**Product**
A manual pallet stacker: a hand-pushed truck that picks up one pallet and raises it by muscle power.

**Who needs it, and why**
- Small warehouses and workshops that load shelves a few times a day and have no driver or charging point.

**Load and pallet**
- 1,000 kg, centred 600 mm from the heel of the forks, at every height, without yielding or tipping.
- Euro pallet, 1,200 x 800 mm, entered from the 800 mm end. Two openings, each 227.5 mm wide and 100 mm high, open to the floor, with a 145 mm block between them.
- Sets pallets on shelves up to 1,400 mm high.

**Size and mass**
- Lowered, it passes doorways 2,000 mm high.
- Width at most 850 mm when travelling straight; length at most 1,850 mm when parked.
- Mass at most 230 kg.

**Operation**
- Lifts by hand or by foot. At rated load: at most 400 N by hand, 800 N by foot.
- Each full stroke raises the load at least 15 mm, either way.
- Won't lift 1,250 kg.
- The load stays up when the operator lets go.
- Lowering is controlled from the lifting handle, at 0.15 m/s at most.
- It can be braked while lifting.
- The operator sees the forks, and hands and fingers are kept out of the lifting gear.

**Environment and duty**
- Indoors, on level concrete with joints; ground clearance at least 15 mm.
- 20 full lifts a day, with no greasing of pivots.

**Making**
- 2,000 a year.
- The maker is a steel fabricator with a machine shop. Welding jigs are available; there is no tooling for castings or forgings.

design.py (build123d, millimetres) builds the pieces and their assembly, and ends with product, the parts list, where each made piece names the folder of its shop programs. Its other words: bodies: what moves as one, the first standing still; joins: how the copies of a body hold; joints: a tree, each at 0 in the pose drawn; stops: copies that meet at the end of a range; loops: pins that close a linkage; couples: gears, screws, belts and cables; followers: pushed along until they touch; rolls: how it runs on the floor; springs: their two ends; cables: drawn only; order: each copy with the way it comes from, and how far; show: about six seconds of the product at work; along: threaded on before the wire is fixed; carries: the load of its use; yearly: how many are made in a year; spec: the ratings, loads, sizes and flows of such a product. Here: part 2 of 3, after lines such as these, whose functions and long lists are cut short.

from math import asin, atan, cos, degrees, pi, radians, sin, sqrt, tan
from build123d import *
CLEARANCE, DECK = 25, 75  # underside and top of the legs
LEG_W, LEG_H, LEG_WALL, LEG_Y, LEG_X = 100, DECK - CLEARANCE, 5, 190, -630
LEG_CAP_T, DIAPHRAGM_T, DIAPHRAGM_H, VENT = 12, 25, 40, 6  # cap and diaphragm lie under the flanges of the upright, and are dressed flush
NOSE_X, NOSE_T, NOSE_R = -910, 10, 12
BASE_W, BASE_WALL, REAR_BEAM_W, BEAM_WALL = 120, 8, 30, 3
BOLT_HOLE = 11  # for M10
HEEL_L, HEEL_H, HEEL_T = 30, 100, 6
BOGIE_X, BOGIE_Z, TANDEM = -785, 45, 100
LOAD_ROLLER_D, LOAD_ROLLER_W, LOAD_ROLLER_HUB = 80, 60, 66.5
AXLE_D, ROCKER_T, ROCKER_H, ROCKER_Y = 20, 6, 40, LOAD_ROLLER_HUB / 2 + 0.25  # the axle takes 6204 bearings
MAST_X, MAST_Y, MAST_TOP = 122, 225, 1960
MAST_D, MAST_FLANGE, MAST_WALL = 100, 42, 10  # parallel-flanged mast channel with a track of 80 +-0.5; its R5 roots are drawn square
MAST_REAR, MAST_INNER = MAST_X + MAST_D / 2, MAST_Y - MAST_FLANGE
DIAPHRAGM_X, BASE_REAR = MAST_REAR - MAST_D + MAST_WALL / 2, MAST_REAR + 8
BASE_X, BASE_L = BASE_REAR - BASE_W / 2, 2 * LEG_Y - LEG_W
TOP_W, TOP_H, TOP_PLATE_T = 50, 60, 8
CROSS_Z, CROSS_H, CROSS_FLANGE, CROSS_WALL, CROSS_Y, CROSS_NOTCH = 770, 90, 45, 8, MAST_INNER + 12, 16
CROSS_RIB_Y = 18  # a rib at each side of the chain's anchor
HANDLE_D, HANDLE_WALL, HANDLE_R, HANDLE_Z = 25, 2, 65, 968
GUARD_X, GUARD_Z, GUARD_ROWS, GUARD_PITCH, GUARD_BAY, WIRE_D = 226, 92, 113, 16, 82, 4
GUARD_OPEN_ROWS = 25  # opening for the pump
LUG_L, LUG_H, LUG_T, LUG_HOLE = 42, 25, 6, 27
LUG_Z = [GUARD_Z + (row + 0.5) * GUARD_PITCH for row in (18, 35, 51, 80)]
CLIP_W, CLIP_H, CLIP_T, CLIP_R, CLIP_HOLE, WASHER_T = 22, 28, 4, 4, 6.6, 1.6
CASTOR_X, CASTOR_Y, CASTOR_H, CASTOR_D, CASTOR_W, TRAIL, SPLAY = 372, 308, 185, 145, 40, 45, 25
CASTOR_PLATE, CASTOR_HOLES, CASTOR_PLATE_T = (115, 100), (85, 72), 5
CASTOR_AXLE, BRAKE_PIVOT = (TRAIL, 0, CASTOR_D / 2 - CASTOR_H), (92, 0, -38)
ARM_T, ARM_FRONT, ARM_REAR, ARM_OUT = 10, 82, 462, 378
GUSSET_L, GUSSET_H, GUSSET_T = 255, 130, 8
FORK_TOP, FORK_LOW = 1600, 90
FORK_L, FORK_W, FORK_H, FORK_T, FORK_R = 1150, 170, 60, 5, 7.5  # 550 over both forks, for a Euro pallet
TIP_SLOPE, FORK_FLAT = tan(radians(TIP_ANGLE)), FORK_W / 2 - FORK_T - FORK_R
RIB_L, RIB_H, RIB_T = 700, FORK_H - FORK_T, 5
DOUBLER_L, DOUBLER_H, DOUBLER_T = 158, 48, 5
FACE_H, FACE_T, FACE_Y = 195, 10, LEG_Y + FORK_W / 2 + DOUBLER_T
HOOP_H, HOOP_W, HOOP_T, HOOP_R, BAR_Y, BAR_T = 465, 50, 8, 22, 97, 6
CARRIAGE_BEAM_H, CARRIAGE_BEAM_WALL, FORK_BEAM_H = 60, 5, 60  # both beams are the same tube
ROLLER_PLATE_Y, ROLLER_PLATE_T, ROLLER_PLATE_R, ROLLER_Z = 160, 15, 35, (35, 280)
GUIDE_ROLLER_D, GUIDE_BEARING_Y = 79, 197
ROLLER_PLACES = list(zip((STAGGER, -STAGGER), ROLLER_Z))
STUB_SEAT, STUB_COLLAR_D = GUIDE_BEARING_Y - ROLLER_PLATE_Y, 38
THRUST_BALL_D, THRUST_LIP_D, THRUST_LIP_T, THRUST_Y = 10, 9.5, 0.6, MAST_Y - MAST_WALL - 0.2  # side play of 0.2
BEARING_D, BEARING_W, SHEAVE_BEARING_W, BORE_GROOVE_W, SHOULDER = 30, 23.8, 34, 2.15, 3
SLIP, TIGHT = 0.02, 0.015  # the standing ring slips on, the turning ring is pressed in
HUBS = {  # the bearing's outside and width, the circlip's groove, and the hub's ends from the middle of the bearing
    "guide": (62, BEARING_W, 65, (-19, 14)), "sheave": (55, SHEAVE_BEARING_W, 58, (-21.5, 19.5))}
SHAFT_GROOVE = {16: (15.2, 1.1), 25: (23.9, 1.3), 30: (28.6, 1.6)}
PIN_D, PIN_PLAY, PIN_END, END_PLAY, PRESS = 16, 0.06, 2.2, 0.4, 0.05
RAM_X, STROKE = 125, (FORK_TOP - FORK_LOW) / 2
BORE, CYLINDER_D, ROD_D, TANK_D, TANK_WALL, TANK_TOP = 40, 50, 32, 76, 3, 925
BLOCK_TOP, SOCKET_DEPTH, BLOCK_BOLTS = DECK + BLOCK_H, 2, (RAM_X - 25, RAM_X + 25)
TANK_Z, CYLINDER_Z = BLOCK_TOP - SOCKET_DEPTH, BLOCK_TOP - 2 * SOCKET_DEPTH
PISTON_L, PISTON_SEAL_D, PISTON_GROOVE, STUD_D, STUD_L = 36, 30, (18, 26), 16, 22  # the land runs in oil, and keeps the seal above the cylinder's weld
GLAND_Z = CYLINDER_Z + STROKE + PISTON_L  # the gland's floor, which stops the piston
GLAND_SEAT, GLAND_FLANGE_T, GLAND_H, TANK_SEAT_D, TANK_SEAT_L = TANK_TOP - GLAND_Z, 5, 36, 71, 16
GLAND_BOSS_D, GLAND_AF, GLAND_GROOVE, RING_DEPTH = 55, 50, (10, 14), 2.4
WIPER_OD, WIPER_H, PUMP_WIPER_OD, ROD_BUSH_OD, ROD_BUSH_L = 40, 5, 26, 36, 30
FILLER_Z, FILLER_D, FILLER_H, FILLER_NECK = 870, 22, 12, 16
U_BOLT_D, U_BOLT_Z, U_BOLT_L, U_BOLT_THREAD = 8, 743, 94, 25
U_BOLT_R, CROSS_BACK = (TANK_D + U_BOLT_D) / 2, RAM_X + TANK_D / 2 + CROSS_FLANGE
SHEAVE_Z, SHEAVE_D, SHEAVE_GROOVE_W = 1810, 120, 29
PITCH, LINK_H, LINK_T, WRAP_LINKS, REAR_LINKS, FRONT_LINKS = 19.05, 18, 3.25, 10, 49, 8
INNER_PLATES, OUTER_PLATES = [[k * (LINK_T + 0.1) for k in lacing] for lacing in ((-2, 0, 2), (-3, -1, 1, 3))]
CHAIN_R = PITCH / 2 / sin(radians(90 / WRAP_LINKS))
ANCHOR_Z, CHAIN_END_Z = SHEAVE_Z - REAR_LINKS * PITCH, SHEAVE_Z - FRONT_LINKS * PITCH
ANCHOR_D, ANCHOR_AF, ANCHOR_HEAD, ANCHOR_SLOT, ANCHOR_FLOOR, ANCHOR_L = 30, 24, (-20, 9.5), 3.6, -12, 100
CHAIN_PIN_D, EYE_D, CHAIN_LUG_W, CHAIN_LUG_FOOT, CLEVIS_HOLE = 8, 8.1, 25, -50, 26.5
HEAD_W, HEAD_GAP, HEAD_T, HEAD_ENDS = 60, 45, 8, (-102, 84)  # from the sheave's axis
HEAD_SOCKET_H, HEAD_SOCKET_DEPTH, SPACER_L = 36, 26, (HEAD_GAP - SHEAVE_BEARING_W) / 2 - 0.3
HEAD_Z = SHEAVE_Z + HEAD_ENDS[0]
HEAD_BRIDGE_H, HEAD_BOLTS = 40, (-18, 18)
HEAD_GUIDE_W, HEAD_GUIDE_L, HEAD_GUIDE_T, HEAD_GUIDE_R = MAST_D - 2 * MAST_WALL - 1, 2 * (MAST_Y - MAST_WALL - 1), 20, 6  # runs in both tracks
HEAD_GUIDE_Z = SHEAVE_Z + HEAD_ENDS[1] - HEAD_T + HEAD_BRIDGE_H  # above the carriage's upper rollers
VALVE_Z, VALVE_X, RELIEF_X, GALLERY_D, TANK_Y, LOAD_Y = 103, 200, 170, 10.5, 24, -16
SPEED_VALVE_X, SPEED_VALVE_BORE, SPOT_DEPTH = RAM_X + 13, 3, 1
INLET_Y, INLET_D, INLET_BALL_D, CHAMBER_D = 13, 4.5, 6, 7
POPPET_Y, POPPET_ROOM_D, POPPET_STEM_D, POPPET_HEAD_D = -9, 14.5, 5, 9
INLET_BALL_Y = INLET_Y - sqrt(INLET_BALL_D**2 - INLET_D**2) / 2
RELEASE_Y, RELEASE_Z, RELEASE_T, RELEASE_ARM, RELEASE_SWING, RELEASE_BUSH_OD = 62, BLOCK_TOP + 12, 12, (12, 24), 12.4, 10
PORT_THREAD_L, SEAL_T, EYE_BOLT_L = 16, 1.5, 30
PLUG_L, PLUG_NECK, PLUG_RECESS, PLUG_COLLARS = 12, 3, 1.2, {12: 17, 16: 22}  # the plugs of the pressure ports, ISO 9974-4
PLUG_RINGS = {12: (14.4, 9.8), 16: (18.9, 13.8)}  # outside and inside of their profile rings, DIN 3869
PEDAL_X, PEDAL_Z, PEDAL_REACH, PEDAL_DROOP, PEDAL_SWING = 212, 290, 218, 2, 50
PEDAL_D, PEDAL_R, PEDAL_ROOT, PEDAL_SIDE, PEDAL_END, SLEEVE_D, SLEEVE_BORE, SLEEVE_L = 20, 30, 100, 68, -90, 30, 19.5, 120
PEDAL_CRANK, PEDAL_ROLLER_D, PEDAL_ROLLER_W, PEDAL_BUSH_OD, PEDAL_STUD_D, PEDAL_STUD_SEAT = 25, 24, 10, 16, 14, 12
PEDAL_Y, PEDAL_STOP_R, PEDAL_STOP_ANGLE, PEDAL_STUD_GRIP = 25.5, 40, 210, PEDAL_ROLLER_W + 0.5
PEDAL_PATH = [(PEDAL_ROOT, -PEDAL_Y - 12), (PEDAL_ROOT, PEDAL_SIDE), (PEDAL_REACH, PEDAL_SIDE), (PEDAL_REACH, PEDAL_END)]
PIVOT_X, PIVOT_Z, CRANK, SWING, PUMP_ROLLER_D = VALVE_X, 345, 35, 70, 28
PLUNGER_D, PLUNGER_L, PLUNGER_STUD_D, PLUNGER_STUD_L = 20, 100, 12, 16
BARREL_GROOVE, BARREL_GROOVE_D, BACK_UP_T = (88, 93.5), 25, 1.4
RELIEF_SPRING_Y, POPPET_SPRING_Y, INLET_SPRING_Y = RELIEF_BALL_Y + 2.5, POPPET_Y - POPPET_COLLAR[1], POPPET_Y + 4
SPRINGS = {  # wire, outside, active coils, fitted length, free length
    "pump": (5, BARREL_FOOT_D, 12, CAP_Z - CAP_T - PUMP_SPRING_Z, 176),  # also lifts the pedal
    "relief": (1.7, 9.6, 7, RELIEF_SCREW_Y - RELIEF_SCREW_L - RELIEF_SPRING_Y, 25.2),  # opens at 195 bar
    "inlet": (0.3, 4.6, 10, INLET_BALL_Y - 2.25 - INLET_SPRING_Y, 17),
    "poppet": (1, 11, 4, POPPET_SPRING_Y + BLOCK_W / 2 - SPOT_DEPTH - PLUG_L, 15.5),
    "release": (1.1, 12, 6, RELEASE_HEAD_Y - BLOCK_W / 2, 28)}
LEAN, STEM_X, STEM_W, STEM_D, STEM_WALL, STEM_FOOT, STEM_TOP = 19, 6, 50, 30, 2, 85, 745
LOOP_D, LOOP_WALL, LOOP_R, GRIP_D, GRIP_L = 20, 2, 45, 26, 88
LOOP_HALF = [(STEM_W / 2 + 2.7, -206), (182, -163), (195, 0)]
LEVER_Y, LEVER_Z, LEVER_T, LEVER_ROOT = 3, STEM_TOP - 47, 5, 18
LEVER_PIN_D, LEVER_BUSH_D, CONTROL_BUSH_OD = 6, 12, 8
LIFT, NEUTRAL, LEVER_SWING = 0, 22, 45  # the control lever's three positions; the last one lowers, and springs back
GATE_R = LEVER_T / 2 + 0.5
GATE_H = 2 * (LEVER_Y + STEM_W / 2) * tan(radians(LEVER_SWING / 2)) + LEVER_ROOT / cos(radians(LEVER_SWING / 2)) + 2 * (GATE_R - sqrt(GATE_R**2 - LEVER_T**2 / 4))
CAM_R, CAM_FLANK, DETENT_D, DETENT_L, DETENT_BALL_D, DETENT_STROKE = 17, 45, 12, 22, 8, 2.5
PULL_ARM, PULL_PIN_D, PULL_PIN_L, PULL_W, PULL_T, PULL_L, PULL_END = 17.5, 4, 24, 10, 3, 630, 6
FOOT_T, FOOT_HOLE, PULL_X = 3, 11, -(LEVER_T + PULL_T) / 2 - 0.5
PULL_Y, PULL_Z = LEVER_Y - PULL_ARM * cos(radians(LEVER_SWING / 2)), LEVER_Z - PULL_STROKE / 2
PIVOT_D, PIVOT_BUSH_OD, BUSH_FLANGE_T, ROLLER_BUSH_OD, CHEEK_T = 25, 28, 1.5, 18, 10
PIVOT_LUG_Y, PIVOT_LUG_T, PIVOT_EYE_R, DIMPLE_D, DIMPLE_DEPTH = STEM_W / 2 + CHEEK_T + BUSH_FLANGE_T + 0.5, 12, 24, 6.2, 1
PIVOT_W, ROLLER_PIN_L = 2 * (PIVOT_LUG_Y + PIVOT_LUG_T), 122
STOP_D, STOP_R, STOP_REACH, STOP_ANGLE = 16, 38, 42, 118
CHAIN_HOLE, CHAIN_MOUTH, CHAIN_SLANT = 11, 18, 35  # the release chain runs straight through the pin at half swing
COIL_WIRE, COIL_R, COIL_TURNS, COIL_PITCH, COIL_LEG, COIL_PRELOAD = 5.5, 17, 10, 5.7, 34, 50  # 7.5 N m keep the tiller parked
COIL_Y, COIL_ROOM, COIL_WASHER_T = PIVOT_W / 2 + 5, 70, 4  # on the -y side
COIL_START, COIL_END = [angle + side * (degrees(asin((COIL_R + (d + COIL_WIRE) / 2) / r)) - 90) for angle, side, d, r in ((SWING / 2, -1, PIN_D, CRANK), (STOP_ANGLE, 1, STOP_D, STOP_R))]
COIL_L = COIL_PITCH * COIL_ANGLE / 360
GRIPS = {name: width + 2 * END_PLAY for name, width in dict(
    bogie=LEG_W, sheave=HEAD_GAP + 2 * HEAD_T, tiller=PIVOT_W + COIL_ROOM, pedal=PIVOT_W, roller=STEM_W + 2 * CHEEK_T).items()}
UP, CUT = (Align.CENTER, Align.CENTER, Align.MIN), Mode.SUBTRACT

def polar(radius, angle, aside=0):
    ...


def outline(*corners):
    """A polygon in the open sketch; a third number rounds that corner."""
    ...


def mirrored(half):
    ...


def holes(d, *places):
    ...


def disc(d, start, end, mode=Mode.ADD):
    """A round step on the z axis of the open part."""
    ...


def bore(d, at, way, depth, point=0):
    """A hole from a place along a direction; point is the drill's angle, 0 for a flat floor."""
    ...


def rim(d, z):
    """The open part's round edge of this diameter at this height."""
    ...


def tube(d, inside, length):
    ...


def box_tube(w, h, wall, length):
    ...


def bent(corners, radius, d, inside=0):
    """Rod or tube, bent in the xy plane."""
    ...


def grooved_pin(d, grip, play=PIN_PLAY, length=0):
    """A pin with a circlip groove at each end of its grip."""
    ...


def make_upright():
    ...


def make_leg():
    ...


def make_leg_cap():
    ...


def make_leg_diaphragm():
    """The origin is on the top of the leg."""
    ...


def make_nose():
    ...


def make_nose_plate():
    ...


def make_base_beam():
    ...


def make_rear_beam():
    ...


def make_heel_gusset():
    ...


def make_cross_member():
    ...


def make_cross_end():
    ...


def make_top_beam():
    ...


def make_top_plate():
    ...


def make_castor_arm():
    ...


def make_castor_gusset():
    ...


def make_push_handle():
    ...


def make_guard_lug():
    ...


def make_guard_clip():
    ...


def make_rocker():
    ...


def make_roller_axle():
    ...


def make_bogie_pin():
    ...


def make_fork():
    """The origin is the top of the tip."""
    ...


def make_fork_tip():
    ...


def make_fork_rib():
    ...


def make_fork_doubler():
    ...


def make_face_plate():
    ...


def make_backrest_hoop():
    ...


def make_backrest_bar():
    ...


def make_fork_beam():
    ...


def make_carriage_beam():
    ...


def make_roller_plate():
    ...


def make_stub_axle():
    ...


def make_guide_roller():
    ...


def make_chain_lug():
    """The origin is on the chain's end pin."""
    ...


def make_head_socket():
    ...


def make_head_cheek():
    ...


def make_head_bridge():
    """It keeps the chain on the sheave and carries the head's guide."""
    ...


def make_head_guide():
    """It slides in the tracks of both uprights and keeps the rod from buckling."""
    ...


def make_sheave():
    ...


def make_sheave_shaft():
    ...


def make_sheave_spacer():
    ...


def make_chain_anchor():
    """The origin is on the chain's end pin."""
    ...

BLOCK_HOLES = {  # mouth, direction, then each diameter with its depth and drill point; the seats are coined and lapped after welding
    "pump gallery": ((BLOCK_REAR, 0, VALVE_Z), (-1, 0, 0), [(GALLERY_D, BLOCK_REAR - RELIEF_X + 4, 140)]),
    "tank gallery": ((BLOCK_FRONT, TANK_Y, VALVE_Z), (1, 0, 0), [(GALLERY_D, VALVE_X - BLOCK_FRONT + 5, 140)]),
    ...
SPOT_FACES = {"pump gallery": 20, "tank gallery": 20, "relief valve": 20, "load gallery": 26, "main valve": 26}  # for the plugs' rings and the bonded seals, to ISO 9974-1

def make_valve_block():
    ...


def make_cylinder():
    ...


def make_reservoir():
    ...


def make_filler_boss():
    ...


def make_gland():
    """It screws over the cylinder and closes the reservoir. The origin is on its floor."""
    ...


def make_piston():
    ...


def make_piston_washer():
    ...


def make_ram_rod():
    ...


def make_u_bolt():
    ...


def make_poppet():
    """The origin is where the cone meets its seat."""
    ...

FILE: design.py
def make_release_lever():
    foot, screw, (inner, outer) = BLOCK_TOP - RELEASE_Z, VALVE_Z - RELEASE_Z, RELEASE_ARM
    with BuildPart() as part:
        with BuildSketch():
            outline((-RELEASE_Y - 8, -2, 3), (-RELEASE_Y + 8, -2), (-40, foot), (inner, foot, 5), (inner, screw - 9, 3),
                    (outer, screw - 9, 3), (outer, -foot, 14), (-RELEASE_Y - 8, -foot, 3))
            holes(RELEASE_BUSH_OD, (0, 0))
        extrude(amount=RELEASE_T)
        bore(6, (outer, screw, RELEASE_T / 2), (-1, 0, 0), outer - inner)  # M6 adjusting screw
        bore(6, (-RELEASE_Y, -foot, RELEASE_T / 2), (0, -1, 0), -2 * foot)  # M6 eye bolt
    return part.part


def make_lever_ear():
    r = RELEASE_Z - BLOCK_TOP
    with BuildPart() as part:
        with BuildSketch():
            outline((-45, -r), (r, -r, r - 1), (r, r, r - 1), (-20, r, 10), (-45, -4))
            holes(EYE_D, (0, 0))
        extrude(amount=RELEASE_T)
    return part.part

PEDAL_PIVOT = Vector(PEDAL_X - PIVOT_X, PEDAL_Z - PIVOT_Z)
PEDAL_STOP = PEDAL_PIVOT + polar(PEDAL_STOP_R, PEDAL_STOP_ANGLE)


def make_pivot_lug():
    front, r, (x, z, _) = RAM_X + sqrt((TANK_D / 2)**2 - PIVOT_LUG_Y**2) - PIVOT_X, PIVOT_EYE_R, PEDAL_PIVOT
    with BuildPart() as part:
        with BuildSketch():
            outline((front, -140), (front + 12, -140, 5), (x + 20, z - 14, 15), (x + 20, z + 14, 12), (10, -24, 10), (r, -6, 5), (r, 6, 5), (-4, 56, 15), (front, 56))
            holes(PIVOT_D, (0, 0))
            holes(PIN_D, PEDAL_PIVOT)
            holes(STOP_D + 0.3, polar(STOP_R, STOP_ANGLE), PEDAL_STOP)
        extrude(amount=PIVOT_LUG_T)
        bore(6, (r, 0, PIVOT_LUG_T / 2), (-1, 0, 0), r)  # M6 set screw, which keeps the pin's slant
    return part.part


def make_stop_bar():
    with BuildPart() as part:
        disc(STOP_D, -PIVOT_W / 2, PIVOT_W / 2 + COIL_ROOM)  # the tiller's spring bears on its long end
    return part.part


def make_pedal_stop():
    with BuildPart() as part:
        disc(STOP_D, -PIVOT_W / 2, PIVOT_W / 2)
    return part.part


def spring(name):
    wire, outside, _, fitted, _ = SPRINGS[name]
    return tube(outside, outside - 2 * wire, fitted)


def make_pump_spring():
    return spring("pump")


def make_relief_spring():
    return spring("relief")


def make_inlet_spring():
    return spring("inlet")


def make_poppet_spring():
    return spring("poppet")


def make_release_spring():
    return spring("release")


# Tiller and pedal

def gate():
    """The slot whose ends stop the control lever."""
    return Plane.XZ * Pos(0, LEVER_Z) * SlotOverall(GATE_H, 2 * GATE_R, rotation=90).face()


def make_tiller_stem():
    """The origin is level with the pivot."""
    opening = gate()
    with BuildPart() as part:
        add(box_tube(STEM_D, STEM_W, STEM_WALL, STEM_TOP - STEM_FOOT).moved(Pos(0, 0, STEM_FOOT)))
        bore(LOOP_D, (0, -STEM_W / 2, STEM_TOP), (0, 1, 0), STEM_W)  # saddle for the loop
        bore(LEVER_BUSH_D, (-STEM_D / 2, LEVER_Y, LEVER_Z), (1, 0, 0), STEM_D)
        bore(PULL_PIN_D + 1, (STEM_D / 2, PULL_Y, PULL_Z), (-1, 0, 0), STEM_WALL)  # the pull rod's pin is driven in here
        bore(DETENT_D + 1, (0, STEM_W / 2, LEVER_Z), (0, -1, 0), STEM_WALL)
        extrude(opening, STEM_W, dir=(0, -1, 0), mode=CUT)
    return part.part


def make_stem_foot():
    with BuildPart() as part:
        with BuildSketch():
            RectangleRounded(STEM_D, STEM_W, 2 * STEM_WALL)
            holes(FOOT_HOLE, (PULL_X, 0))  # guides the pull rod
        extrude(amount=FOOT_T)
    return part.part


def make_tiller_loop():
    return bent(mirrored(LOOP_HALF), LOOP_R, LOOP_D, LOOP_D - 2 * LOOP_WALL)


def make_grip():
    low, top = map(Vector, LOOP_HALF[1:])
    end = top + (low - top).normalized() * GRIP_L
    with BuildPart() as part:
        add(bent(mirrored([(end.X, end.Y), LOOP_HALF[2]]), LOOP_R, GRIP_D, LOOP_D))
        Box(STEM_W + 2, GRIP_D, 2 * GRIP_D, align=(Align.CENTER, Align.MAX, Align.CENTER), mode=CUT)  # window for the stem
    return part.part


def make_tiller_cheek():
    """Its two flanks meet the stop bar at rest and at the end of the swing."""
    r, eye, up, down = STOP_D / 2, PIVOT_EYE_R, STOP_ANGLE, STOP_ANGLE + SWING
    with BuildPart() as part:
        with BuildSketch():
            outline((*polar(STOP_REACH, up, -r), 3), (*polar(eye + 1, up, -r), 3), (*polar(eye + 4, up + SWING / 2), 20), (*polar(eye + 1, down, r), 3),
                    (*polar(STOP_REACH, down, r), 3), (*polar(STOP_REACH - 2, down, r + 11), 3), (13, -eye - 1, 24), (45, 14, 16),
                    *[(*polar(STEM_FOOT + 65, 90 - LEAN, aside - STEM_X), 4) for aside in (-10, 10)])
            holes(PIVOT_BUSH_OD, (0, 0))
            holes(PIN_D, polar(CRANK, SWING / 2))
        extrude(amount=CHEEK_T)
    return part.part


DIMPLES = [((PIVOT_D - PIN_PLAY) / 2, 0, side * (PIVOT_LUG_Y + PIVOT_LUG_T / 2) - COIL_ROOM / 2) for side in (-1, 1)]

def make_tiller_pin():
    r, sink = PIVOT_D / 2, (CHAIN_MOUTH - CHAIN_HOLE) / 2
    with BuildPart() as part:
        add(grooved_pin(PIVOT_D, GRIPS["tiller"]))
        for angle in (CHAIN_SLANT, CHAIN_SLANT + 180):  # the release chain passes through the tiller's axis
            with Locations(Plane((*polar(r, angle), -COIL_ROOM / 2), z_dir=polar(-1, angle))):
                disc(CHAIN_HOLE, 0, PIVOT_D, CUT)
                Cone(CHAIN_MOUTH / 2, CHAIN_HOLE / 2, sink, align=UP, mode=CUT)
        for at in DIMPLES:  # the set screws' tips find the slant
            bore(DIMPLE_D, at, (-1, 0, 0), DIMPLE_DEPTH, 118)
    return part.part


COIL_TIPS = [(*polar(COIL_R, COIL_START, -COIL_LEG), 0), (*polar(COIL_R, COIL_END, COIL_LEG), COIL_L)]  # under the roller pin, under the stop bar


def make_tiller_spring():
    with BuildPart() as part:
        with BuildLine() as path:
            coil = Helix(COIL_PITCH, COIL_L, COIL_R, mode=Mode.PRIVATE).rotate(Axis.Z, COIL_START)
            add(coil)
        with BuildSketch(Plane(coil @ 0, z_dir=coil % 0)):
            Circle(COIL_WIRE / 2)
        sweep(path=path.wire(), is_frenet=True)
        for end in faces().filter_by(GeomType.PLANE):
            extrude(end, COIL_LEG, dir=end.normal_at().project_to_plane(Plane.XY).normalized())
    return part.part


def make_pump_roller():
    with BuildPart() as part:
        add(tube(PUMP_ROLLER_D, ROLLER_BUSH_OD, STEM_W - 1))
        chamfer(rim(PUMP_ROLLER_D, 0) + rim(PUMP_ROLLER_D, STEM_W - 1), 1)
    return part.part


def make_roller_pin():
    return grooved_pin(PIN_D, GRIPS["roller"], length=ROLLER_PIN_L)  # the tiller's spring bears on one end

def make_control_lever():
    """The detent's ball lies at one foot of the ridge on its hub to lift, and at the other for neutral."""
    r, ridge, slope = LEVER_ROOT / 2, 180 + (LEVER_SWING - NEUTRAL) / 2, radians(CAM_FLANK + NEUTRAL / 2)
    crest = ((CAM_R + DETENT_BALL_D / 2) * cos(radians(CAM_FLANK)) - DETENT_BALL_D / 2) / cos(slope)
    with BuildPart() as part:
        with BuildSketch():
            outline((0, r), (0, -r), (45, -r, 30), (88, -22, 60), (131, -44, 3), (135, -36, 3), (93, -8, 80), (48, r, 50))
            outline((*polar(crest, ridge), 0.5), *[polar(crest - 5, ridge, side * 5 / tan(slope)) for side in (1, -1)])
            Circle(CAM_R)
            fillet(vertices().filter_by(lambda v: abs(Vector(v).length - CAM_R) < 0.01), 1)
            holes(CONTROL_BUSH_OD, (0, 0))
            holes(PULL_PIN_D, (PULL_ARM, 0))
        extrude(amount=LEVER_T)
    return part.part


def make_lever_bush():
    """One from each side of the stem; they carry the lever's pin and guide the lever between them."""
    length = (STEM_D - LEVER_T) / 2 - 0.15
    with BuildPart() as part:
        disc(LEVER_BUSH_D + 4, 0, 1.5)
        disc(LEVER_BUSH_D - PIN_PLAY, -length, 0)
        disc(LEVER_PIN_D - TIGHT, -length, 1.5, CUT)
    return part.part


def make_pull_rod():
    """The origin is on its upper pin."""
    with BuildPart() as part:
        with Locations((0, 0, PULL_END)):
            Box(PULL_T, PULL_W, PULL_L + 2 * PULL_END, align=(Align.CENTER, Align.CENTER, Align.MAX))
        for z in (0, -PULL_L):
            bore(PULL_PIN_D + 0.2, (-PULL_T / 2, 0, z), (1, 0, 0), PULL_T)
    return part.part


def make_pedal_arm():
    """x runs from the pivot toward the pad. Its two horns meet the pedal's stop at rest and at the end of the tread."""
    r, reach, end = STOP_D / 2, PEDAL_STOP_R + 4, PEDAL_ROOT + PEDAL_D
    up, down = PEDAL_STOP_ANGLE + PEDAL_DROOP, PEDAL_STOP_ANGLE + PEDAL_DROOP + PEDAL_SWING
    with BuildPart() as part:
        with BuildSketch():
            outline((-10, 16, 16), (*polar(reach, up, -r - 6), 2), (*polar(reach, up, -r), 2), (*polar(24, up, -r), 5), (*polar(24, down, r), 5),
                    (*polar(reach, down, r), 2), (*polar(reach, down, r + 14), 5), (22, -18, 15), (end, -PEDAL_D, 18), (end, PEDAL_D, 18))
            holes(ROLLER_BUSH_OD, (0, 0))
            holes(PEDAL_STUD_SEAT, (PEDAL_CRANK, 0))
            holes(PEDAL_D + 0.3, (PEDAL_ROOT, 0))
        extrude(amount=CHEEK_T)
    return part.part


def make_pedal():
    return bent(PEDAL_PATH, PEDAL_R, PEDAL_D)


def make_pedal_pin():
    return grooved_pin(PIN_D, GRIPS["pedal"])


def make_pedal_roller():
    return tube(PEDAL_ROLLER_D, PEDAL_BUSH_OD, PEDAL_ROLLER_W)


def make_pedal_stud():
    with BuildPart() as part:
        disc(PEDAL_STUD_SEAT + PRESS, 0, CHEEK_T)  # pressed into the arm
        chamfer(rim(PEDAL_STUD_SEAT + PRESS, CHEEK_T), 0.5)
        disc(PEDAL_STUD_D - PIN_PLAY, -PEDAL_STUD_GRIP, 0)
        disc(PEDAL_BUSH_OD + 3, -PEDAL_STUD_GRIP - 1.5, -PEDAL_STUD_GRIP)
    return part.part


def make_pedal_sleeve():
    return tube(SLEEVE_D, SLEEVE_BORE, SLEEVE_L)


# Bought parts

HEXAGONS = {6: (10, 4), 8: (13, 5.3), 10: (16, 6.4), 12: (18, 7.5)}  # across flats, bolt head


def hexagon(across, start, end, mode=Mode.ADD):
    extrude(Face(Wire.make_polygon([(*polar(across / sqrt(3), 60 * k), start) for k in range(6)])), end - start, dir=(0, 0, 1), mode=mode)


def bolt(d, length):
    with BuildPart() as part:
        hexagon(HEXAGONS[d][0], 0, HEXAGONS[d][1])
        disc(d, -length, 0)
    return part.part


def nut(d, height, crown_d=0, crown_h=0, thread=None):
    with BuildPart() as part:
        hexagon(HEXAGONS[d][0], 0, height)
        if crown_d:
            disc(crown_d, 0, crown_h)
            fillet(rim(crown_d, crown_h), 8 if thread else 1)
        disc(d, 0, thread or max(height, crown_h), CUT)
    return part.part


def set_screw(d, length):
    with BuildPart() as part:
        disc(d, -length, 0)
        hexagon(d / 2, -0.6 * d, 0, CUT)
    return part.part


def button_screw():
    with BuildPart() as part:
        disc(10.5, 0, 3.3)
        fillet(rim(10.5, 3.3), 2.8)
        disc(6, -16, 0)
        hexagon(4, 1, 3.3, CUT)
    return part.part


def hexagon_plug():
    with BuildPart() as part:
        disc(17, 0, 3)
        disc(12, -12, 0)
        hexagon(13, 0, 9)
    return part.part


def pressure_plug(d):
    """Its collar seats on the spot face and shuts the ring in."""
    outside, inside = PLUG_RINGS[d]
    with BuildPart() as part:
        disc(PLUG_COLLARS[d], 0, 5)
        disc(outside + 0.1, 0, PLUG_RECESS, CUT)
        disc(inside, -PLUG_NECK, PLUG_RECESS)
        disc(d, -PLUG_L, -PLUG_NECK)
        hexagon(d / 2, -2, 5, CUT)
    return part.part


def plug_ring(d):
    """Drawn free: the spot face squeezes it by a fifth."""
    return Pos(0, 0, PLUG_RECESS - SEAL_T) * tube(*PLUG_RINGS[d], SEAL_T)


def ball(d):
    with BuildPart() as part:
        Sphere(d / 2)
    return part.part


def o_ring(inside, cord):
    with BuildPart() as part:
        Torus((inside + cord) / 2, cord / 2)
    return part.part


def lip_seal(inside, outside, height):
    """The heel is on z = 0; the lips are drawn free, and the walls squeeze them by a fifth."""
    half = [(0.2, 1), (0.38, 1), (0.62, 0.82), (0.45, 0.4), (0.48, 0.06), (0.43, 0)]
    middle, width = (inside + outside) / 4, (outside - inside) / 2
    with BuildPart() as part:
        with BuildSketch(Plane.XZ):
            outline((middle, 0.55 * height, 0.1 * width), *[(middle + x * width, z * height) for x, z in mirrored(half)])
        revolve(axis=Axis.Z)
    return part.part


def shaft_circlip(d, thickness, lug, width, hole, gap):
    r, x = SHAFT_GROOVE[d][0] / 2, gap / 2 + hole
    with BuildPart() as part:
        with BuildSketch():
            with Locations((0, 0.2 * width)):
                Circle(r + 0.8 * width)
            with Locations((-x, -0.6 * r), (x, -0.6 * r)):
                Rectangle(2 * hole, r + lug, align=(Align.CENTER, Align.MAX))
            Circle(r + lug, mode=Mode.INTERSECT)
            Circle(r, mode=CUT)
            Rectangle(gap, r + 2 * lug, align=(Align.CENTER, Align.MAX), mode=CUT)
            fillet(vertices(), 0.15 * width)
            holes(hole, *[(side * x, -sqrt((r + lug - hole)**2 - x**2)) for side in (-1, 1)])
        extrude(amount=thickness)
    return part.part


def bore_circlip(hub, lug, width, thickness=2, hole=2.5, gap=8.1):
    r = HUBS[hub][2] / 2
    angle = degrees(asin((gap / 2 + hole) / (r - lug + hole)))
    with BuildPart() as part:
        with BuildSketch():
            Circle(r + width)
            holes(2 * r - 1.6 * width, (0, -0.2 * width))
            with Locations(Rot(0, 0, angle) * Pos(-gap / 4, -r)):
                Rectangle(2 * hole + gap / 2, 2 * lug)
            mirror(about=Plane.YZ)
            Circle(r, mode=Mode.INTERSECT)
            Rectangle(gap, 2 * r, align=(Align.CENTER, Align.MAX), mode=CUT)
            fillet(vertices(), 0.2 * width)
            holes(hole, *[polar(r - lug + hole, side * angle - 90) for side in (-1, 1)])
        extrude(amount=thickness)
    return part.part


def flanged_bush(inside, outside, length, flange_d, flange_t):
    with BuildPart() as part:
        disc(flange_d, 0, flange_t)
        disc(outside, flange_t - length, 0)
        disc(inside, flange_t - length, flange_t, CUT)
    return part.part


def speed_valve():
    """Its spool and spring are left out."""
    with BuildPart() as part:
        disc(14, 0, 6)
        disc(12, -12, 0)
        disc(9.5, -30, 0)
        hexagon(6, 1, 6, CUT)
        disc(SPEED_VALVE_BORE, -30, 6, CUT)
    return part.part


def eye_bolt():
    """The origin is in the eye."""
    with BuildPart() as part:
        Cylinder(7, 7, rotation=(0, 90, 0))
        disc(6, -EYE_BOLT_L, 0)
        bore(6, (-4, 0, 0), (1, 0, 0), 8)
    return part.part


def detent_body():
    with BuildPart() as part:
        disc(DETENT_D, -DETENT_L, 0)
        chamfer(part.edges().filter_by(GeomType.CIRCLE), 1)
        disc(DETENT_BALL_D - 0.2, -0.5, 0, CUT)  # the rolled lip keeps the ball
        disc(DETENT_BALL_D + 0.1, -14, -0.5, CUT)
        with Locations((0, 0, -DETENT_L)):
            Box(DETENT_D, 2, 2.5, align=UP, mode=CUT)
    return part.part


def weld_nut():
    with BuildPart() as part:
        hexagon(19, 0, 10)
        disc(DETENT_D, 0, 10, CUT)
    return part.part


def clevis_pin():
    with BuildPart() as part:
        disc(14, 0, 3)
        disc(CHAIN_PIN_D, -30, 0)
        chamfer(rim(14, 3) + rim(CHAIN_PIN_D, -30), 1)
        bore(2, (0, -CHAIN_PIN_D / 2, -CLEVIS_HOLE), (0, 1, 0), CHAIN_PIN_D)
    return part.part


def split_pin(d=1.75, gap=0.0175):
    """Half-round wire; the eye stands on z = 0 and the legs are opened by 60 degrees."""
    r, h = d / 2 + gap, 2.25
    foot = (h**2 + gap**2 - r**2) / (2 * (r - gap))
    x, z = (foot + gap) * r / (foot + r), foot * h / (foot + r)
    with BuildPart() as part:
        for side, tail in ((1, 8.67), (-1, 6.17)):
            with BuildSketch() as section:
                Circle(d / 2)
                with Locations((side * (gap - d), 0)):
                    Rectangle(2 * d, 2 * d, mode=CUT)
            with BuildLine(Plane.XZ) as leg:
                Line((side * gap, 0), (side * gap, -CHAIN_PIN_D))
                knee = JernArc((side * gap, -CHAIN_PIN_D), (0, -1), d, side * 60)
                Line(knee @ 1, knee @ 1 + (knee % 1) * tail)
            sweep(section.sketch, path=leg.line)
        with BuildLine(Plane.XZ) as eye:
            neck = TangentArc((-gap, 0), (-x, z), tangent=(0, 1))
            bow = TangentArc((-x, z), (x, z), tangent=neck % 1)
            TangentArc((x, z), (gap, 0), tangent=bow % 1)
        sweep(section.sketch, path=eye.line)
    return part.part


def dowel_pin(d, length):
    with BuildPart() as part:
        disc(d, -length, 0)
        chamfer(part.edges().filter_by(GeomType.CIRCLE), 0.1 * d)
    return part.part


def spring_pin(d, length, taper):
    with BuildPart() as part:
        disc(d, -length, 0)
        chamfer(part.edges().filter_by(GeomType.CIRCLE), taper, 0.1 * d)
        disc(0.6 * d, -length, 0, CUT)
        Box(0.12 * d, d, length, align=(Align.CENTER, Align.MAX, Align.MAX), mode=CUT)
    return part.part


def back_up_ring():
    with BuildPart() as part:
        add(tube(BARREL_GROOVE_D, PLUNGER_D, BACK_UP_T))
        with Locations(Location((PLUNGER_D / 2, 0, BACK_UP_T / 2), (22, 0, 0))):  # scarf cut
            Box(8, 6, 0.2, mode=CUT)
    return part.part


def link_plate():
    with BuildSketch() as plate:
        with Locations((PITCH / 2, 0)):
            SlotCenterToCenter(PITCH, LINK_H)
        holes(40, (PITCH / 2, 27), (PITCH / 2, -27))
    return plate.sketch


def link(plates, plate=link_plate()):
    with BuildPart() as part:
        for z in plates:
            extrude(plate.moved(Pos(0, 0, z)), LINK_T / 2, both=True)
        with Locations((0, 0), (PITCH, 0)):
            if plates == OUTER_PLATES:
                Cylinder(CHAIN_PIN_D / 2 - 0.03, 2 * plates[-1] + LINK_T + 3)
            else:
                Hole(CHAIN_PIN_D / 2 + 0.03)
    return part.part


def guard():
    """Welded mesh with its edges folded toward the mast, and cut back at the cross member and the tiller pin."""
    y, r, wires = MAST_INNER - WIRE_D / 2, WIRE_D / 2, []
    for row in range(GUARD_ROWS):
        z = GUARD_Z + row * GUARD_PITCH
        x = CROSS_BACK + 7 if abs(z - CROSS_Z) < CROSS_H / 2 + WIRE_D or abs(z - PIVOT_Z) < GUARD_PITCH else MAST_REAR + 4
        if row < GUARD_OPEN_ROWS:
            wires += [bent([(x, side * y), (GUARD_X, side * y), (GUARD_X, side * (GUARD_BAY - r))], 6, WIRE_D).moved(Pos(0, 0, z)) for side in (-1, 1)]
        else:
            wires.append(bent([(x, -y), (GUARD_X, -y), (GUARD_X, y), (x, y)], 6, WIRE_D).moved(Pos(0, 0, z)))
    for bay in range(-2, 3):
        foot = GUARD_Z + (0 if bay else GUARD_OPEN_ROWS * GUARD_PITCH)
        wires.append(Cylinder(r, z - foot + 6, align=UP).moved(Pos(GUARD_X + WIRE_D, bay * GUARD_BAY, foot - 3)))
    return Part(Compound([wire.solid() for wire in wires]).wrapped)


def load_roller():
    with BuildPart() as part:
        disc(LOAD_ROLLER_D, -LOAD_ROLLER_W / 2, LOAD_ROLLER_W / 2)
        fillet(part.edges().filter_by(GeomType.CIRCLE), 4)
        Hole(23.55)
    return part.part


def load_roller_bearings():
    with BuildPart() as part:
        disc(28, -LOAD_ROLLER_HUB / 2, LOAD_ROLLER_HUB / 2)  # spacer tubes
        for side in (-1, 1):
            disc(47, side * (LOAD_ROLLER_W / 2 - 15), side * (LOAD_ROLLER_W / 2 - 1))
        Hole(AXLE_D / 2)
    return part.part


def castor_plate():
    with BuildPart() as part:
        with BuildSketch():
            RectangleRounded(*CASTOR_PLATE, 12)
            with GridLocations(*CASTOR_HOLES, 2, 2):
                Circle(BOLT_HOLE / 2, mode=CUT)
        extrude(amount=-CASTOR_PLATE_T)
        disc(76, -13, 0)  # upper race
        disc(16, -27, 0)  # king pin
        disc(26, -31, -27.2)
    return part.part


def castor_fork(brake=False):
    x, _, z = CASTOR_AXLE
    with BuildPart() as part:
        with BuildSketch(Plane.XZ):
            outline((-36, -23), (x - 8, z - 22, 8), (x + 24, z - 8, 8), (36, -23))
            if brake:
                outline((10, -23), (100, -30, 5), (100, -47, 5), (30, -60))
        extrude(amount=34, both=True)
        with Locations((0, 0, -27)):
            Box(400, 60, 200, align=(Align.CENTER, Align.CENTER, Align.MAX), mode=CUT)
        with Locations((38, 0, 0)):
            Box(100, 60, 100, align=(Align.MIN, Align.CENTER, Align.CENTER), mode=CUT)
        disc(76, -23, -13.2)  # lower race
        disc(16.2, -27, 0, CUT)
        with BuildSketch(Plane.XY.offset(36 - CASTOR_H)), Locations((x, 0)):  # toe guard
            RectangleRounded(168, 60, 6)
            RectangleRounded(162, 54, 3, mode=CUT)
        extrude(amount=50)
        with Locations(Location(CASTOR_AXLE, (90, 0, 0))):
            disc(12, -36, 36)
            disc(20, 34, 38)
            disc(20, -38, -34)
        if brake:
            with Locations(Location(BRAKE_PIVOT, (90, 0, 0))):
                disc(6, -35, 35)
    return part.part


def castor_wheel():
    with BuildPart() as part:
        disc(CASTOR_D - 16, -CASTOR_W / 2, CASTOR_W / 2)
        for side in (-1, 1):
            disc(CASTOR_D - 30, side * 6, side * CASTOR_W, CUT)
        disc(40, -26.8, 26.8)
        Hole(6.1)
    return part.part


def castor_tyre():
    with BuildPart() as part:
        disc(CASTOR_D, -CASTOR_W / 2, CASTOR_W / 2)
        fillet(part.edges().filter_by(GeomType.CIRCLE), 5)
        Hole(CASTOR_D / 2 - 8)
    return part.part


def castor_pedal():
    with BuildPart() as part:
        with BuildSketch(Plane.XZ):
            outline((-7, 6, 4), (58, 2), (58, -2), (24, -2), (18, -26), (12, -26), (12, -6), (-7, -6, 4))
            holes(6.2, (0, 0))
        extrude(amount=29.6, both=True)
    return part.part


# Places

def sides(x, y, z, thickness):
    """An upright plate at each side of the middle, its inner face at y."""
    return [Location((x, -y, z), (90, 0, 0)), Location((x, y + thickness, z), (90, 0, 0))]


def outward(x, y, z):
    """A round part at each side of the middle, its axis pointing out."""
    return [Location((x, -y, z), (90, 0, 0)), Location((x, y, z), (-90, 0, 0))]


def aimed(x, y, z, way):
    return Location(Plane((x, y, z), z_dir=way))


def across(x, y, z):
    """A plate that faces along x."""
    return Location(Plane((x, y, z), (0, 1, 0), (1, 0, 0)))


LEGS = [Pos(0, -LEG_Y), Pos(0, LEG_Y)]
CASTORS = [Pos(CASTOR_X, side * CASTOR_Y, CASTOR_H) for side in (-1, 1)]
CASTOR_SEATS = [castor * Rot(0, 0, side * SPLAY) for castor, side in zip(CASTORS, (-1, 1))]
CASTOR_BOLTS = [seat * hole for seat in CASTOR_SEATS for hole in GridLocations(*CASTOR_HOLES, 2, 2).local_locations]
WHEELS = [castor * Location(CASTOR_AXLE, (90, 0, 0)) for castor in CASTORS]
AXLES = [leg * Location((BOGIE_X + x, 0, LOAD_ROLLER_D / 2), (90, 0, 0)) for leg in LEGS for x in (-TANDEM / 2, TANDEM / 2)]
CLIPS = [place for z in LUG_Z for place in outward(MAST_REAR + LUG_HOLE, MAST_INNER - WIRE_D - CLIP_T, z)]
GUIDES = [place for x, z in ROLLER_PLACES for place in outward(MAST_X + x, GUIDE_BEARING_Y, FORK_TOP + z)]
SHEAVE = Location((RAM_X, 0, SHEAVE_Z), (90, 0, 0))
CHAIN_PINS = [Vector(CHAIN_R, k * PITCH) for k in range(-REAR_LINKS, 0)] + [Vector(polar(CHAIN_R, 180 * k / WRAP_LINKS)) for k in range(WRAP_LINKS)]
CHAIN_PINS += [Vector(-CHAIN_R, -k * PITCH) for k in range(FRONT_LINKS + 1)]
LINKS = [SHEAVE * Location(Plane(pin, to - pin, (0, 0, 1))) for pin, to in zip(CHAIN_PINS, CHAIN_PINS[1:])]  # from the anchor to the carriage
TILLER = Location((PIVOT_X, 0, PIVOT_Z), (0, LEAN, 0))

CRANK_X, CRANK_Z, _ = Vector(PIVOT_X, PIVOT_Z) + polar(CRANK, SWING / 2)
LOOP = TILLER * across(STEM_X, 0, STEM_TOP)
STEM = TILLER * Pos(STEM_X, 0)
LEVER = STEM * across(0, LEVER_Y, LEVER_Z) * Rot(0, 180, 0) * Rot(0, 0, -LEVER_SWING / 2)
DETENT = STEM * aimed(0, LEVER_Y + CAM_R, LEVER_Z, (0, -1, 0))  # where the ball touches the lever
PULL_ROD = STEM * Location((PULL_X, PULL_Y, PULL_Z), (degrees(atan(-PULL_Y / (PULL_Z - STEM_FOOT))), 0, 0))
PIVOT = Location((PIVOT_X, 0, PIVOT_Z), (90, 0, 0))
COIL = PIVOT * Pos(0, 0, COIL_Y)
PEDAL = Location((PEDAL_X, 0, PEDAL_Z), (0, PEDAL_DROOP, 0))
PEDAL_STUDS = [PEDAL * place for place in outward(PEDAL_CRANK, PEDAL_Y, 0)]
CHAIN_EYE = (VALVE_X, 0, RELEASE_Z - 2 + EYE_BOLT_L)
CLEVIS_PINS = [aimed(RAM_X + CHAIN_R, -ANCHOR_AF / 2, ANCHOR_Z, (0, -1, 0)),
               aimed(RAM_X - CHAIN_R, -CHAIN_LUG_W / 2, CHAIN_END_Z, (0, -1, 0)),
               aimed(VALVE_X + RELEASE_T / 2 + 0.2, RELEASE_Y, RELEASE_Z, (1, 0, 0))]
PORTS = {name: aimed(*at, -Vector(way)) * Pos(0, 0, -SPOT_DEPTH * (name in SPOT_FACES)) for name, (at, way, _) in BLOCK_HOLES.items()}

PORTS["filler"] = aimed(RAM_X, TANK_D / 2 + FILLER_H, FILLER_Z, (0, 1, 0))

if __name__ == "__main__":
    def at(places, part):
        return [place * part for place in places]

    def shifted(places, z):
        return [place * Pos(0, 0, z) for place in places]

    def ends(pin, x, z):
        return outward(x, GRIPS[pin] / 2 + 0.05, z)

    on_seal, flip = Pos(0, 0, SEAL_T), Rot(180, 0, 0)
    gusset_y = CASTOR_Y - (CASTOR_X - MAST_REAR) * tan(radians(SPLAY))
    gusset_foot = Pos(GUSSET_T / 2 * tan(radians(SPLAY)), GUSSET_T / 2) * Rot(90, 0, 0)
    piston_z, anchor_seat = GLAND_Z - PISTON_L, Pos(RAM_X + CHAIN_R, 0, CROSS_Z + CROSS_H / 2)
    pedal_rollers = shifted(PEDAL_STUDS, -(PEDAL_STUD_GRIP + PEDAL_ROLLER_W) / 2)
    assembly = Compound(children=[
        *at([Pos(MAST_X, -MAST_Y, DECK), Location((MAST_X, MAST_Y, DECK), 180)], make_upright()),  # Upright
        *at([leg * Location((LEG_X, 0, DECK - LEG_H / 2), (0, 90, 0)) for leg in LEGS], make_leg()),  # Leg
        *at([leg * Location((BASE_REAR - LEG_CAP_T, 0, DECK - LEG_H / 2), (0, 90, 0)) for leg in LEGS], make_leg_cap()),  # Leg cap
        *at([leg * Location((DIAPHRAGM_X - DIAPHRAGM_T / 2, 0, DECK), (0, 90, 0)) for leg in LEGS], make_leg_diaphragm()),  # Leg diaphragm
        *at([leg * Pos(NOSE_X, 0, CLEARANCE) for leg in LEGS], make_nose()),  # Nose
        *at([leg * Pos(LEG_X - LEG_H / 2, 0, DECK - NOSE_T) for leg in LEGS], make_nose_plate()),  # Nose plate
        Location((BASE_X, -BASE_L / 2, DECK), (-90, 0, 0)) * make_base_beam(),  # Base beam-1
        Location((BASE_REAR + REAR_BEAM_W / 2, LEG_Y, DECK - LEG_H / 2), (90, 0, 0)) * make_rear_beam(),  # Rear beam-1
        *at(sides(MAST_REAR, LEG_Y - HEEL_T, DECK, HEEL_T), make_heel_gusset()),  # Heel gusset
        Location(Plane((CROSS_BACK, 0, CROSS_Z), (0, 0, 1), (0, -1, 0))) * make_cross_member(),  # Cross member-1
        *at([p for y in (CROSS_Y - CROSS_WALL, CROSS_RIB_Y) for p in sides((MAST_REAR + CROSS_BACK - CROSS_WALL) / 2, y, CROSS_Z, CROSS_WALL)], make_cross_end()),  # Cross end
        Location((MAST_REAR + TOP_W / 2, MAST_Y, MAST_TOP - TOP_H / 2), (90, 0, 0)) * make_top_beam(),  # Top beam-1
        *at(sides(MAST_X + TOP_W / 2, MAST_Y, MAST_TOP - TOP_H / 2, TOP_PLATE_T), make_top_plate()),  # Top plate
        *at([Pos(0, 0, CASTOR_H + ARM_T) * flip, Pos(0, 0, CASTOR_H)], make_castor_arm()),  # Castor arm
        *at([Location((MAST_REAR, s * gusset_y, CASTOR_H + ARM_T), s * SPLAY) * gusset_foot for s in (-1, 1)], make_castor_gusset()),  # Castor gusset
        *at(sides(MAST_REAR, MAST_Y - MAST_FLANGE / 2, HANDLE_Z, 0), make_push_handle()),  # Push handle
        *at([p for z in LUG_Z for p in sides(MAST_REAR, MAST_INNER, z, LUG_T)], make_guard_lug()),  # Guard lug
        Pos() * guard(),  # Guard-1
        *at(CLIPS, make_guard_clip()),  # Guard clip
        *at(shifted(CLIPS, -WASHER_T), tube(12, 6.4, WASHER_T)),  # Guard washer
        *at([p * flip for p in shifted(CLIPS, -WASHER_T)], button_screw()),  # Guard screw
        *at([leg * p for leg in LEGS for p in sides(BOGIE_X, ROCKER_Y, LOAD_ROLLER_D / 2, ROCKER_T)], make_rocker()),  # Rocker
        *at(AXLES, make_roller_axle()),  # Roller axle
        *at(AXLES, load_roller()),  # Load roller
        *at(AXLES, load_roller_bearings()),  # Load roller bearings
        *at([leg * Location((BOGIE_X, 0, BOGIE_Z), (90, 0, 0)) for leg in LEGS], make_bogie_pin()),  # Bogie pin
        *at([leg * p for leg in LEGS for p in ends("bogie", BOGIE_X, BOGIE_Z)] + ends("roller", CRANK_X, CRANK_Z) + ends("pedal", PEDAL_X, PEDAL_Z), shaft_circlip(PIN_D, 1, 3.7, 2.2, 1.7, 3.3)),  # Pin circlip
        CASTOR_SEATS[0] * castor_plate(),  # Castor plate-1
        CASTORS[0] * castor_fork(),  # Castor fork-1
        WHEELS[0] * castor_wheel(),  # Castor wheel-1
        WHEELS[0] * castor_tyre(),  # Castor tyre-1
        CASTOR_SEATS[1] * castor_plate(),  # Brake castor plate-1
        CASTORS[1] * castor_fork(brake=True),  # Brake castor fork-1
        WHEELS[1] * castor_wheel(),  # Brake castor wheel-1
        WHEELS[1] * castor_tyre(),  # Brake castor tyre-1
        CASTORS[1] * Pos(BRAKE_PIVOT) * castor_pedal(),  # Brake castor pedal-1
        *at(shifted(CASTOR_BOLTS, ARM_T), bolt(10, 30)),  # Castor bolt
        *at([p * flip for p in shifted(CASTOR_BOLTS, -CASTOR_PLATE_T)], nut(10, 8.4, 15, 11.4)),  # Castor nut
        *at([leg * Pos(-FORK_L, 0, FORK_TOP) for leg in LEGS], make_fork()),  # Fork
        *at([leg * Pos(-FORK_L, 0, FORK_TOP) for leg in LEGS], make_fork_tip()),  # Fork tip
        *at([leg * Location((HOOP_W - RIB_L, s * (FORK_FLAT - RIB_T / 2), FORK_TOP - FORK_H + RIB_H / 2), (0, 90, 0)) for leg in LEGS for s in (-1, 1)], make_fork_rib()),  # Fork rib
        *at(sides(0, FACE_Y - DOUBLER_T, FORK_TOP - FORK_H, DOUBLER_T), make_fork_doubler()),  # Fork doubler
        across(0, 0, FORK_TOP) * make_face_plate(),  # Face plate-1
        Pos(0, 0, FORK_TOP) * make_backrest_hoop(),  # Backrest hoop-1
        *at([Pos(HOOP_W / 2, y, FORK_TOP + FACE_H) for y in (-BAR_Y, BAR_Y)], make_backrest_bar()),  # Backrest bar
        Location(((HOOP_W + FACE_T) / 2, FACE_Y, FORK_TOP + FORK_BEAM_H / 2), (90, 0, 0)) * make_fork_beam(),  # Fork beam-1
        Location(((HOOP_W + FACE_T) / 2, FACE_Y, FORK_TOP + FACE_H - CARRIAGE_BEAM_H / 2), (90, 0, 0)) * make_carriage_beam(),  # Carriage beam-1
        *at(sides(MAST_X, ROLLER_PLATE_Y, FORK_TOP, ROLLER_PLATE_T), make_roller_plate()),  # Roller plate
        Pos(RAM_X - CHAIN_R, 0, CHAIN_END_Z) * make_chain_lug(),  # Chain lug-1
        *at(shifted(GUIDES, -STUB_SEAT), make_stub_axle()),  # Stub axle
        *at(GUIDES, make_guide_roller()),  # Guide roller
        *at(shifted(GUIDES, -BEARING_W / 2), tube(40, BEARING_D, BEARING_W)),  # Bearing inner ring
        *at(shifted(GUIDES, -BEARING_W / 2), tube(HUBS["guide"][0], 40.1, BEARING_W)),  # Bearing outer ring
        *at(shifted(GUIDES, -BEARING_W / 2 - 2.05), bore_circlip("guide", 7.3, 5.5)),  # Bore circlip
        *at(shifted(GUIDES, BEARING_W / 2 + 0.05) + ends("sheave", RAM_X, SHEAVE_Z), shaft_circlip(BEARING_D, 1.5, 5, 3.5, 2, 4.2)),  # Shaft circlip
        *at(shifted(GUIDES, THRUST_Y - GUIDE_BEARING_Y - THRUST_BALL_D / 2), ball(THRUST_BALL_D)),  # Thrust ball
        *at([p * flip for p in shifted(GUIDES, THRUST_Y - GUIDE_BEARING_Y - THRUST_BALL_D - 55)], bolt(12, 55)),  # Thrust screw
        *at(shifted(GUIDES, -STUB_SEAT - 6), nut(12, 6)),  # Thrust nut
        Pos(RAM_X, 0, HEAD_Z) * make_head_socket(),  # Head socket-1
        *at(sides(RAM_X, HEAD_GAP / 2, SHEAVE_Z, HEAD_T), make_head_cheek()),  # Head cheek
        Pos(RAM_X, 0, SHEAVE_Z + HEAD_ENDS[1] - HEAD_T) * make_head_bridge(),  # Head bridge-1
        Pos(MAST_X, 0, HEAD_GUIDE_Z) * make_head_guide(),  # Head guide-1
        *at([Pos(RAM_X + x, 0, HEAD_GUIDE_Z + HEAD_GUIDE_T + WASHER_T) for x in HEAD_BOLTS], bolt(8, 35)),  # Head bolt
        *at([Pos(RAM_X + x, 0, HEAD_GUIDE_Z + HEAD_GUIDE_T) for x in HEAD_BOLTS], tube(16, 8.4, WASHER_T)),  # Head washer
        aimed(RAM_X + ROD_D / 2 + 12, 0, HEAD_Z + HEAD_SOCKET_DEPTH / 2, (1, 0, 0)) * set_screw(8, 12),  # Head screw-1
        SHEAVE * make_sheave(),  # Sheave-1
        SHEAVE * make_sheave_shaft(),  # Sheave shaft-1
        *at(outward(RAM_X, SHEAVE_BEARING_W / 2, SHEAVE_Z), make_sheave_spacer()),  # Sheave spacer
        SHEAVE * Pos(0, 0, -SHEAVE_BEARING_W / 2) * tube(40, BEARING_D, SHEAVE_BEARING_W),  # Sheave inner ring-1
        SHEAVE * Pos(0, 0, -SHEAVE_BEARING_W / 2) * tube(HUBS["sheave"][0], 40.1, SHEAVE_BEARING_W),  # Sheave outer ring-1
        SHEAVE * Pos(0, 0, -SHEAVE_BEARING_W / 2 - 2.05) * bore_circlip("sheave", 6.8, 5),  # Sheave circlip-1
        *at(LINKS[::2], link(INNER_PLATES)),  # Inner link
        *at(LINKS[1::2], link(OUTER_PLATES)),  # Outer link
        Pos(RAM_X + CHAIN_R, 0, ANCHOR_Z) * make_chain_anchor(),  # Chain anchor-1
        *at([anchor_seat * Pos(0, 0, -CROSS_WALL) * flip, anchor_seat], nut(12, 10.8)),  # Anchor nut
        *at(CLEVIS_PINS, clevis_pin()),  # Clevis pin
        *at([pin * Location((0, CHAIN_PIN_D / 2, -CLEVIS_HOLE), (-90, 0, 0)) for pin in CLEVIS_PINS], split_pin()),  # Split pin
        Pos() * make_valve_block(),  # Valve block-1
        *at(shifted([PORTS["front bolt"], PORTS["rear bolt"]], BASE_WALL), bolt(10, 20)),  # Block bolt
        Pos(RAM_X, 0, CYLINDER_Z) * make_cylinder(),  # Cylinder-1
        Pos(RAM_X, 0, TANK_Z) * make_reservoir(),  # Reservoir-1
        PORTS["filler"] * Pos(0, 0, -FILLER_H) * make_filler_boss(),  # Filler boss-1
        PORTS["filler"] * on_seal * hexagon_plug(),  # Breather-1
        Pos(RAM_X, 0, GLAND_Z) * make_gland(),  # Gland-1
        Pos(RAM_X, 0, GLAND_Z + sum(GLAND_GROOVE) / 2) * o_ring(66, 3),  # Reservoir ring-1
        Pos(RAM_X, 0, GLAND_Z + GLAND_H - WIPER_H - ROD_BUSH_L) * tube(ROD_BUSH_OD, ROD_D + 0.06, ROD_BUSH_L),  # Rod bush-1
        Pos(RAM_X, 0, GLAND_Z + GLAND_H - WIPER_H) * lip_seal(ROD_D, WIPER_OD, WIPER_H),  # Rod wiper-1

        Pos(RAM_X, 0, piston_z) * make_piston(),  # Piston-1
        Pos(RAM_X, 0, piston_z + PISTON_GROOVE[1]) * flip * lip_seal(PISTON_SEAL_D, BORE, 7),  # Piston seal-1
        Pos(RAM_X, 0, piston_z + PISTON_GROOVE[1]) * make_piston_washer(),  # Piston washer-1
        Pos(RAM_X, 0, GLAND_Z) * make_ram_rod(),  # Ram rod-1
        Pos(RAM_X, 0, U_BOLT_Z) * make_u_bolt(),  # U-bolt-1
        *at([aimed(CROSS_BACK, y, U_BOLT_Z, (1, 0, 0)) for y in (-U_BOLT_R, U_BOLT_R)], nut(8, 6.8, 12.2, 9.2)),  # U-bolt nut
        *at([PORTS[name] for name in ("tank gallery", "relief valve", "filler")], tube(18, 12.7, SEAL_T)),  # Port seal
        PORTS["pump gallery"] * plug_ring(12),  # Gallery seal-1
        PORTS["pump gallery"] * pressure_plug(12),  # Gallery plug-1
        PORTS["tank gallery"] * on_seal * hexagon_plug(),  # Drain plug-1
        *at([PORTS["main valve"], PORTS["load gallery"]], plug_ring(16)),  # Valve seal
        *at([PORTS["main valve"], PORTS["load gallery"]], pressure_plug(16)),  # Valve plug
        PORTS["speed valve"] * speed_valve(),  # Speed valve-1
        Pos(VALVE_X, INLET_BALL_Y, VALVE_Z) * ball(INLET_BALL_D),  # Inlet ball-1
        aimed(VALVE_X, INLET_SPRING_Y, VALVE_Z, (0, 1, 0)) * make_inlet_spring(),  # Inlet spring-1
        aimed(VALVE_X, POPPET_Y, VALVE_Z, (0, -1, 0)) * make_poppet(),  # Poppet-1
        aimed(VALVE_X, POPPET_SPRING_Y, VALVE_Z, (0, -1, 0)) * make_poppet_spring(),  # Poppet spring-1
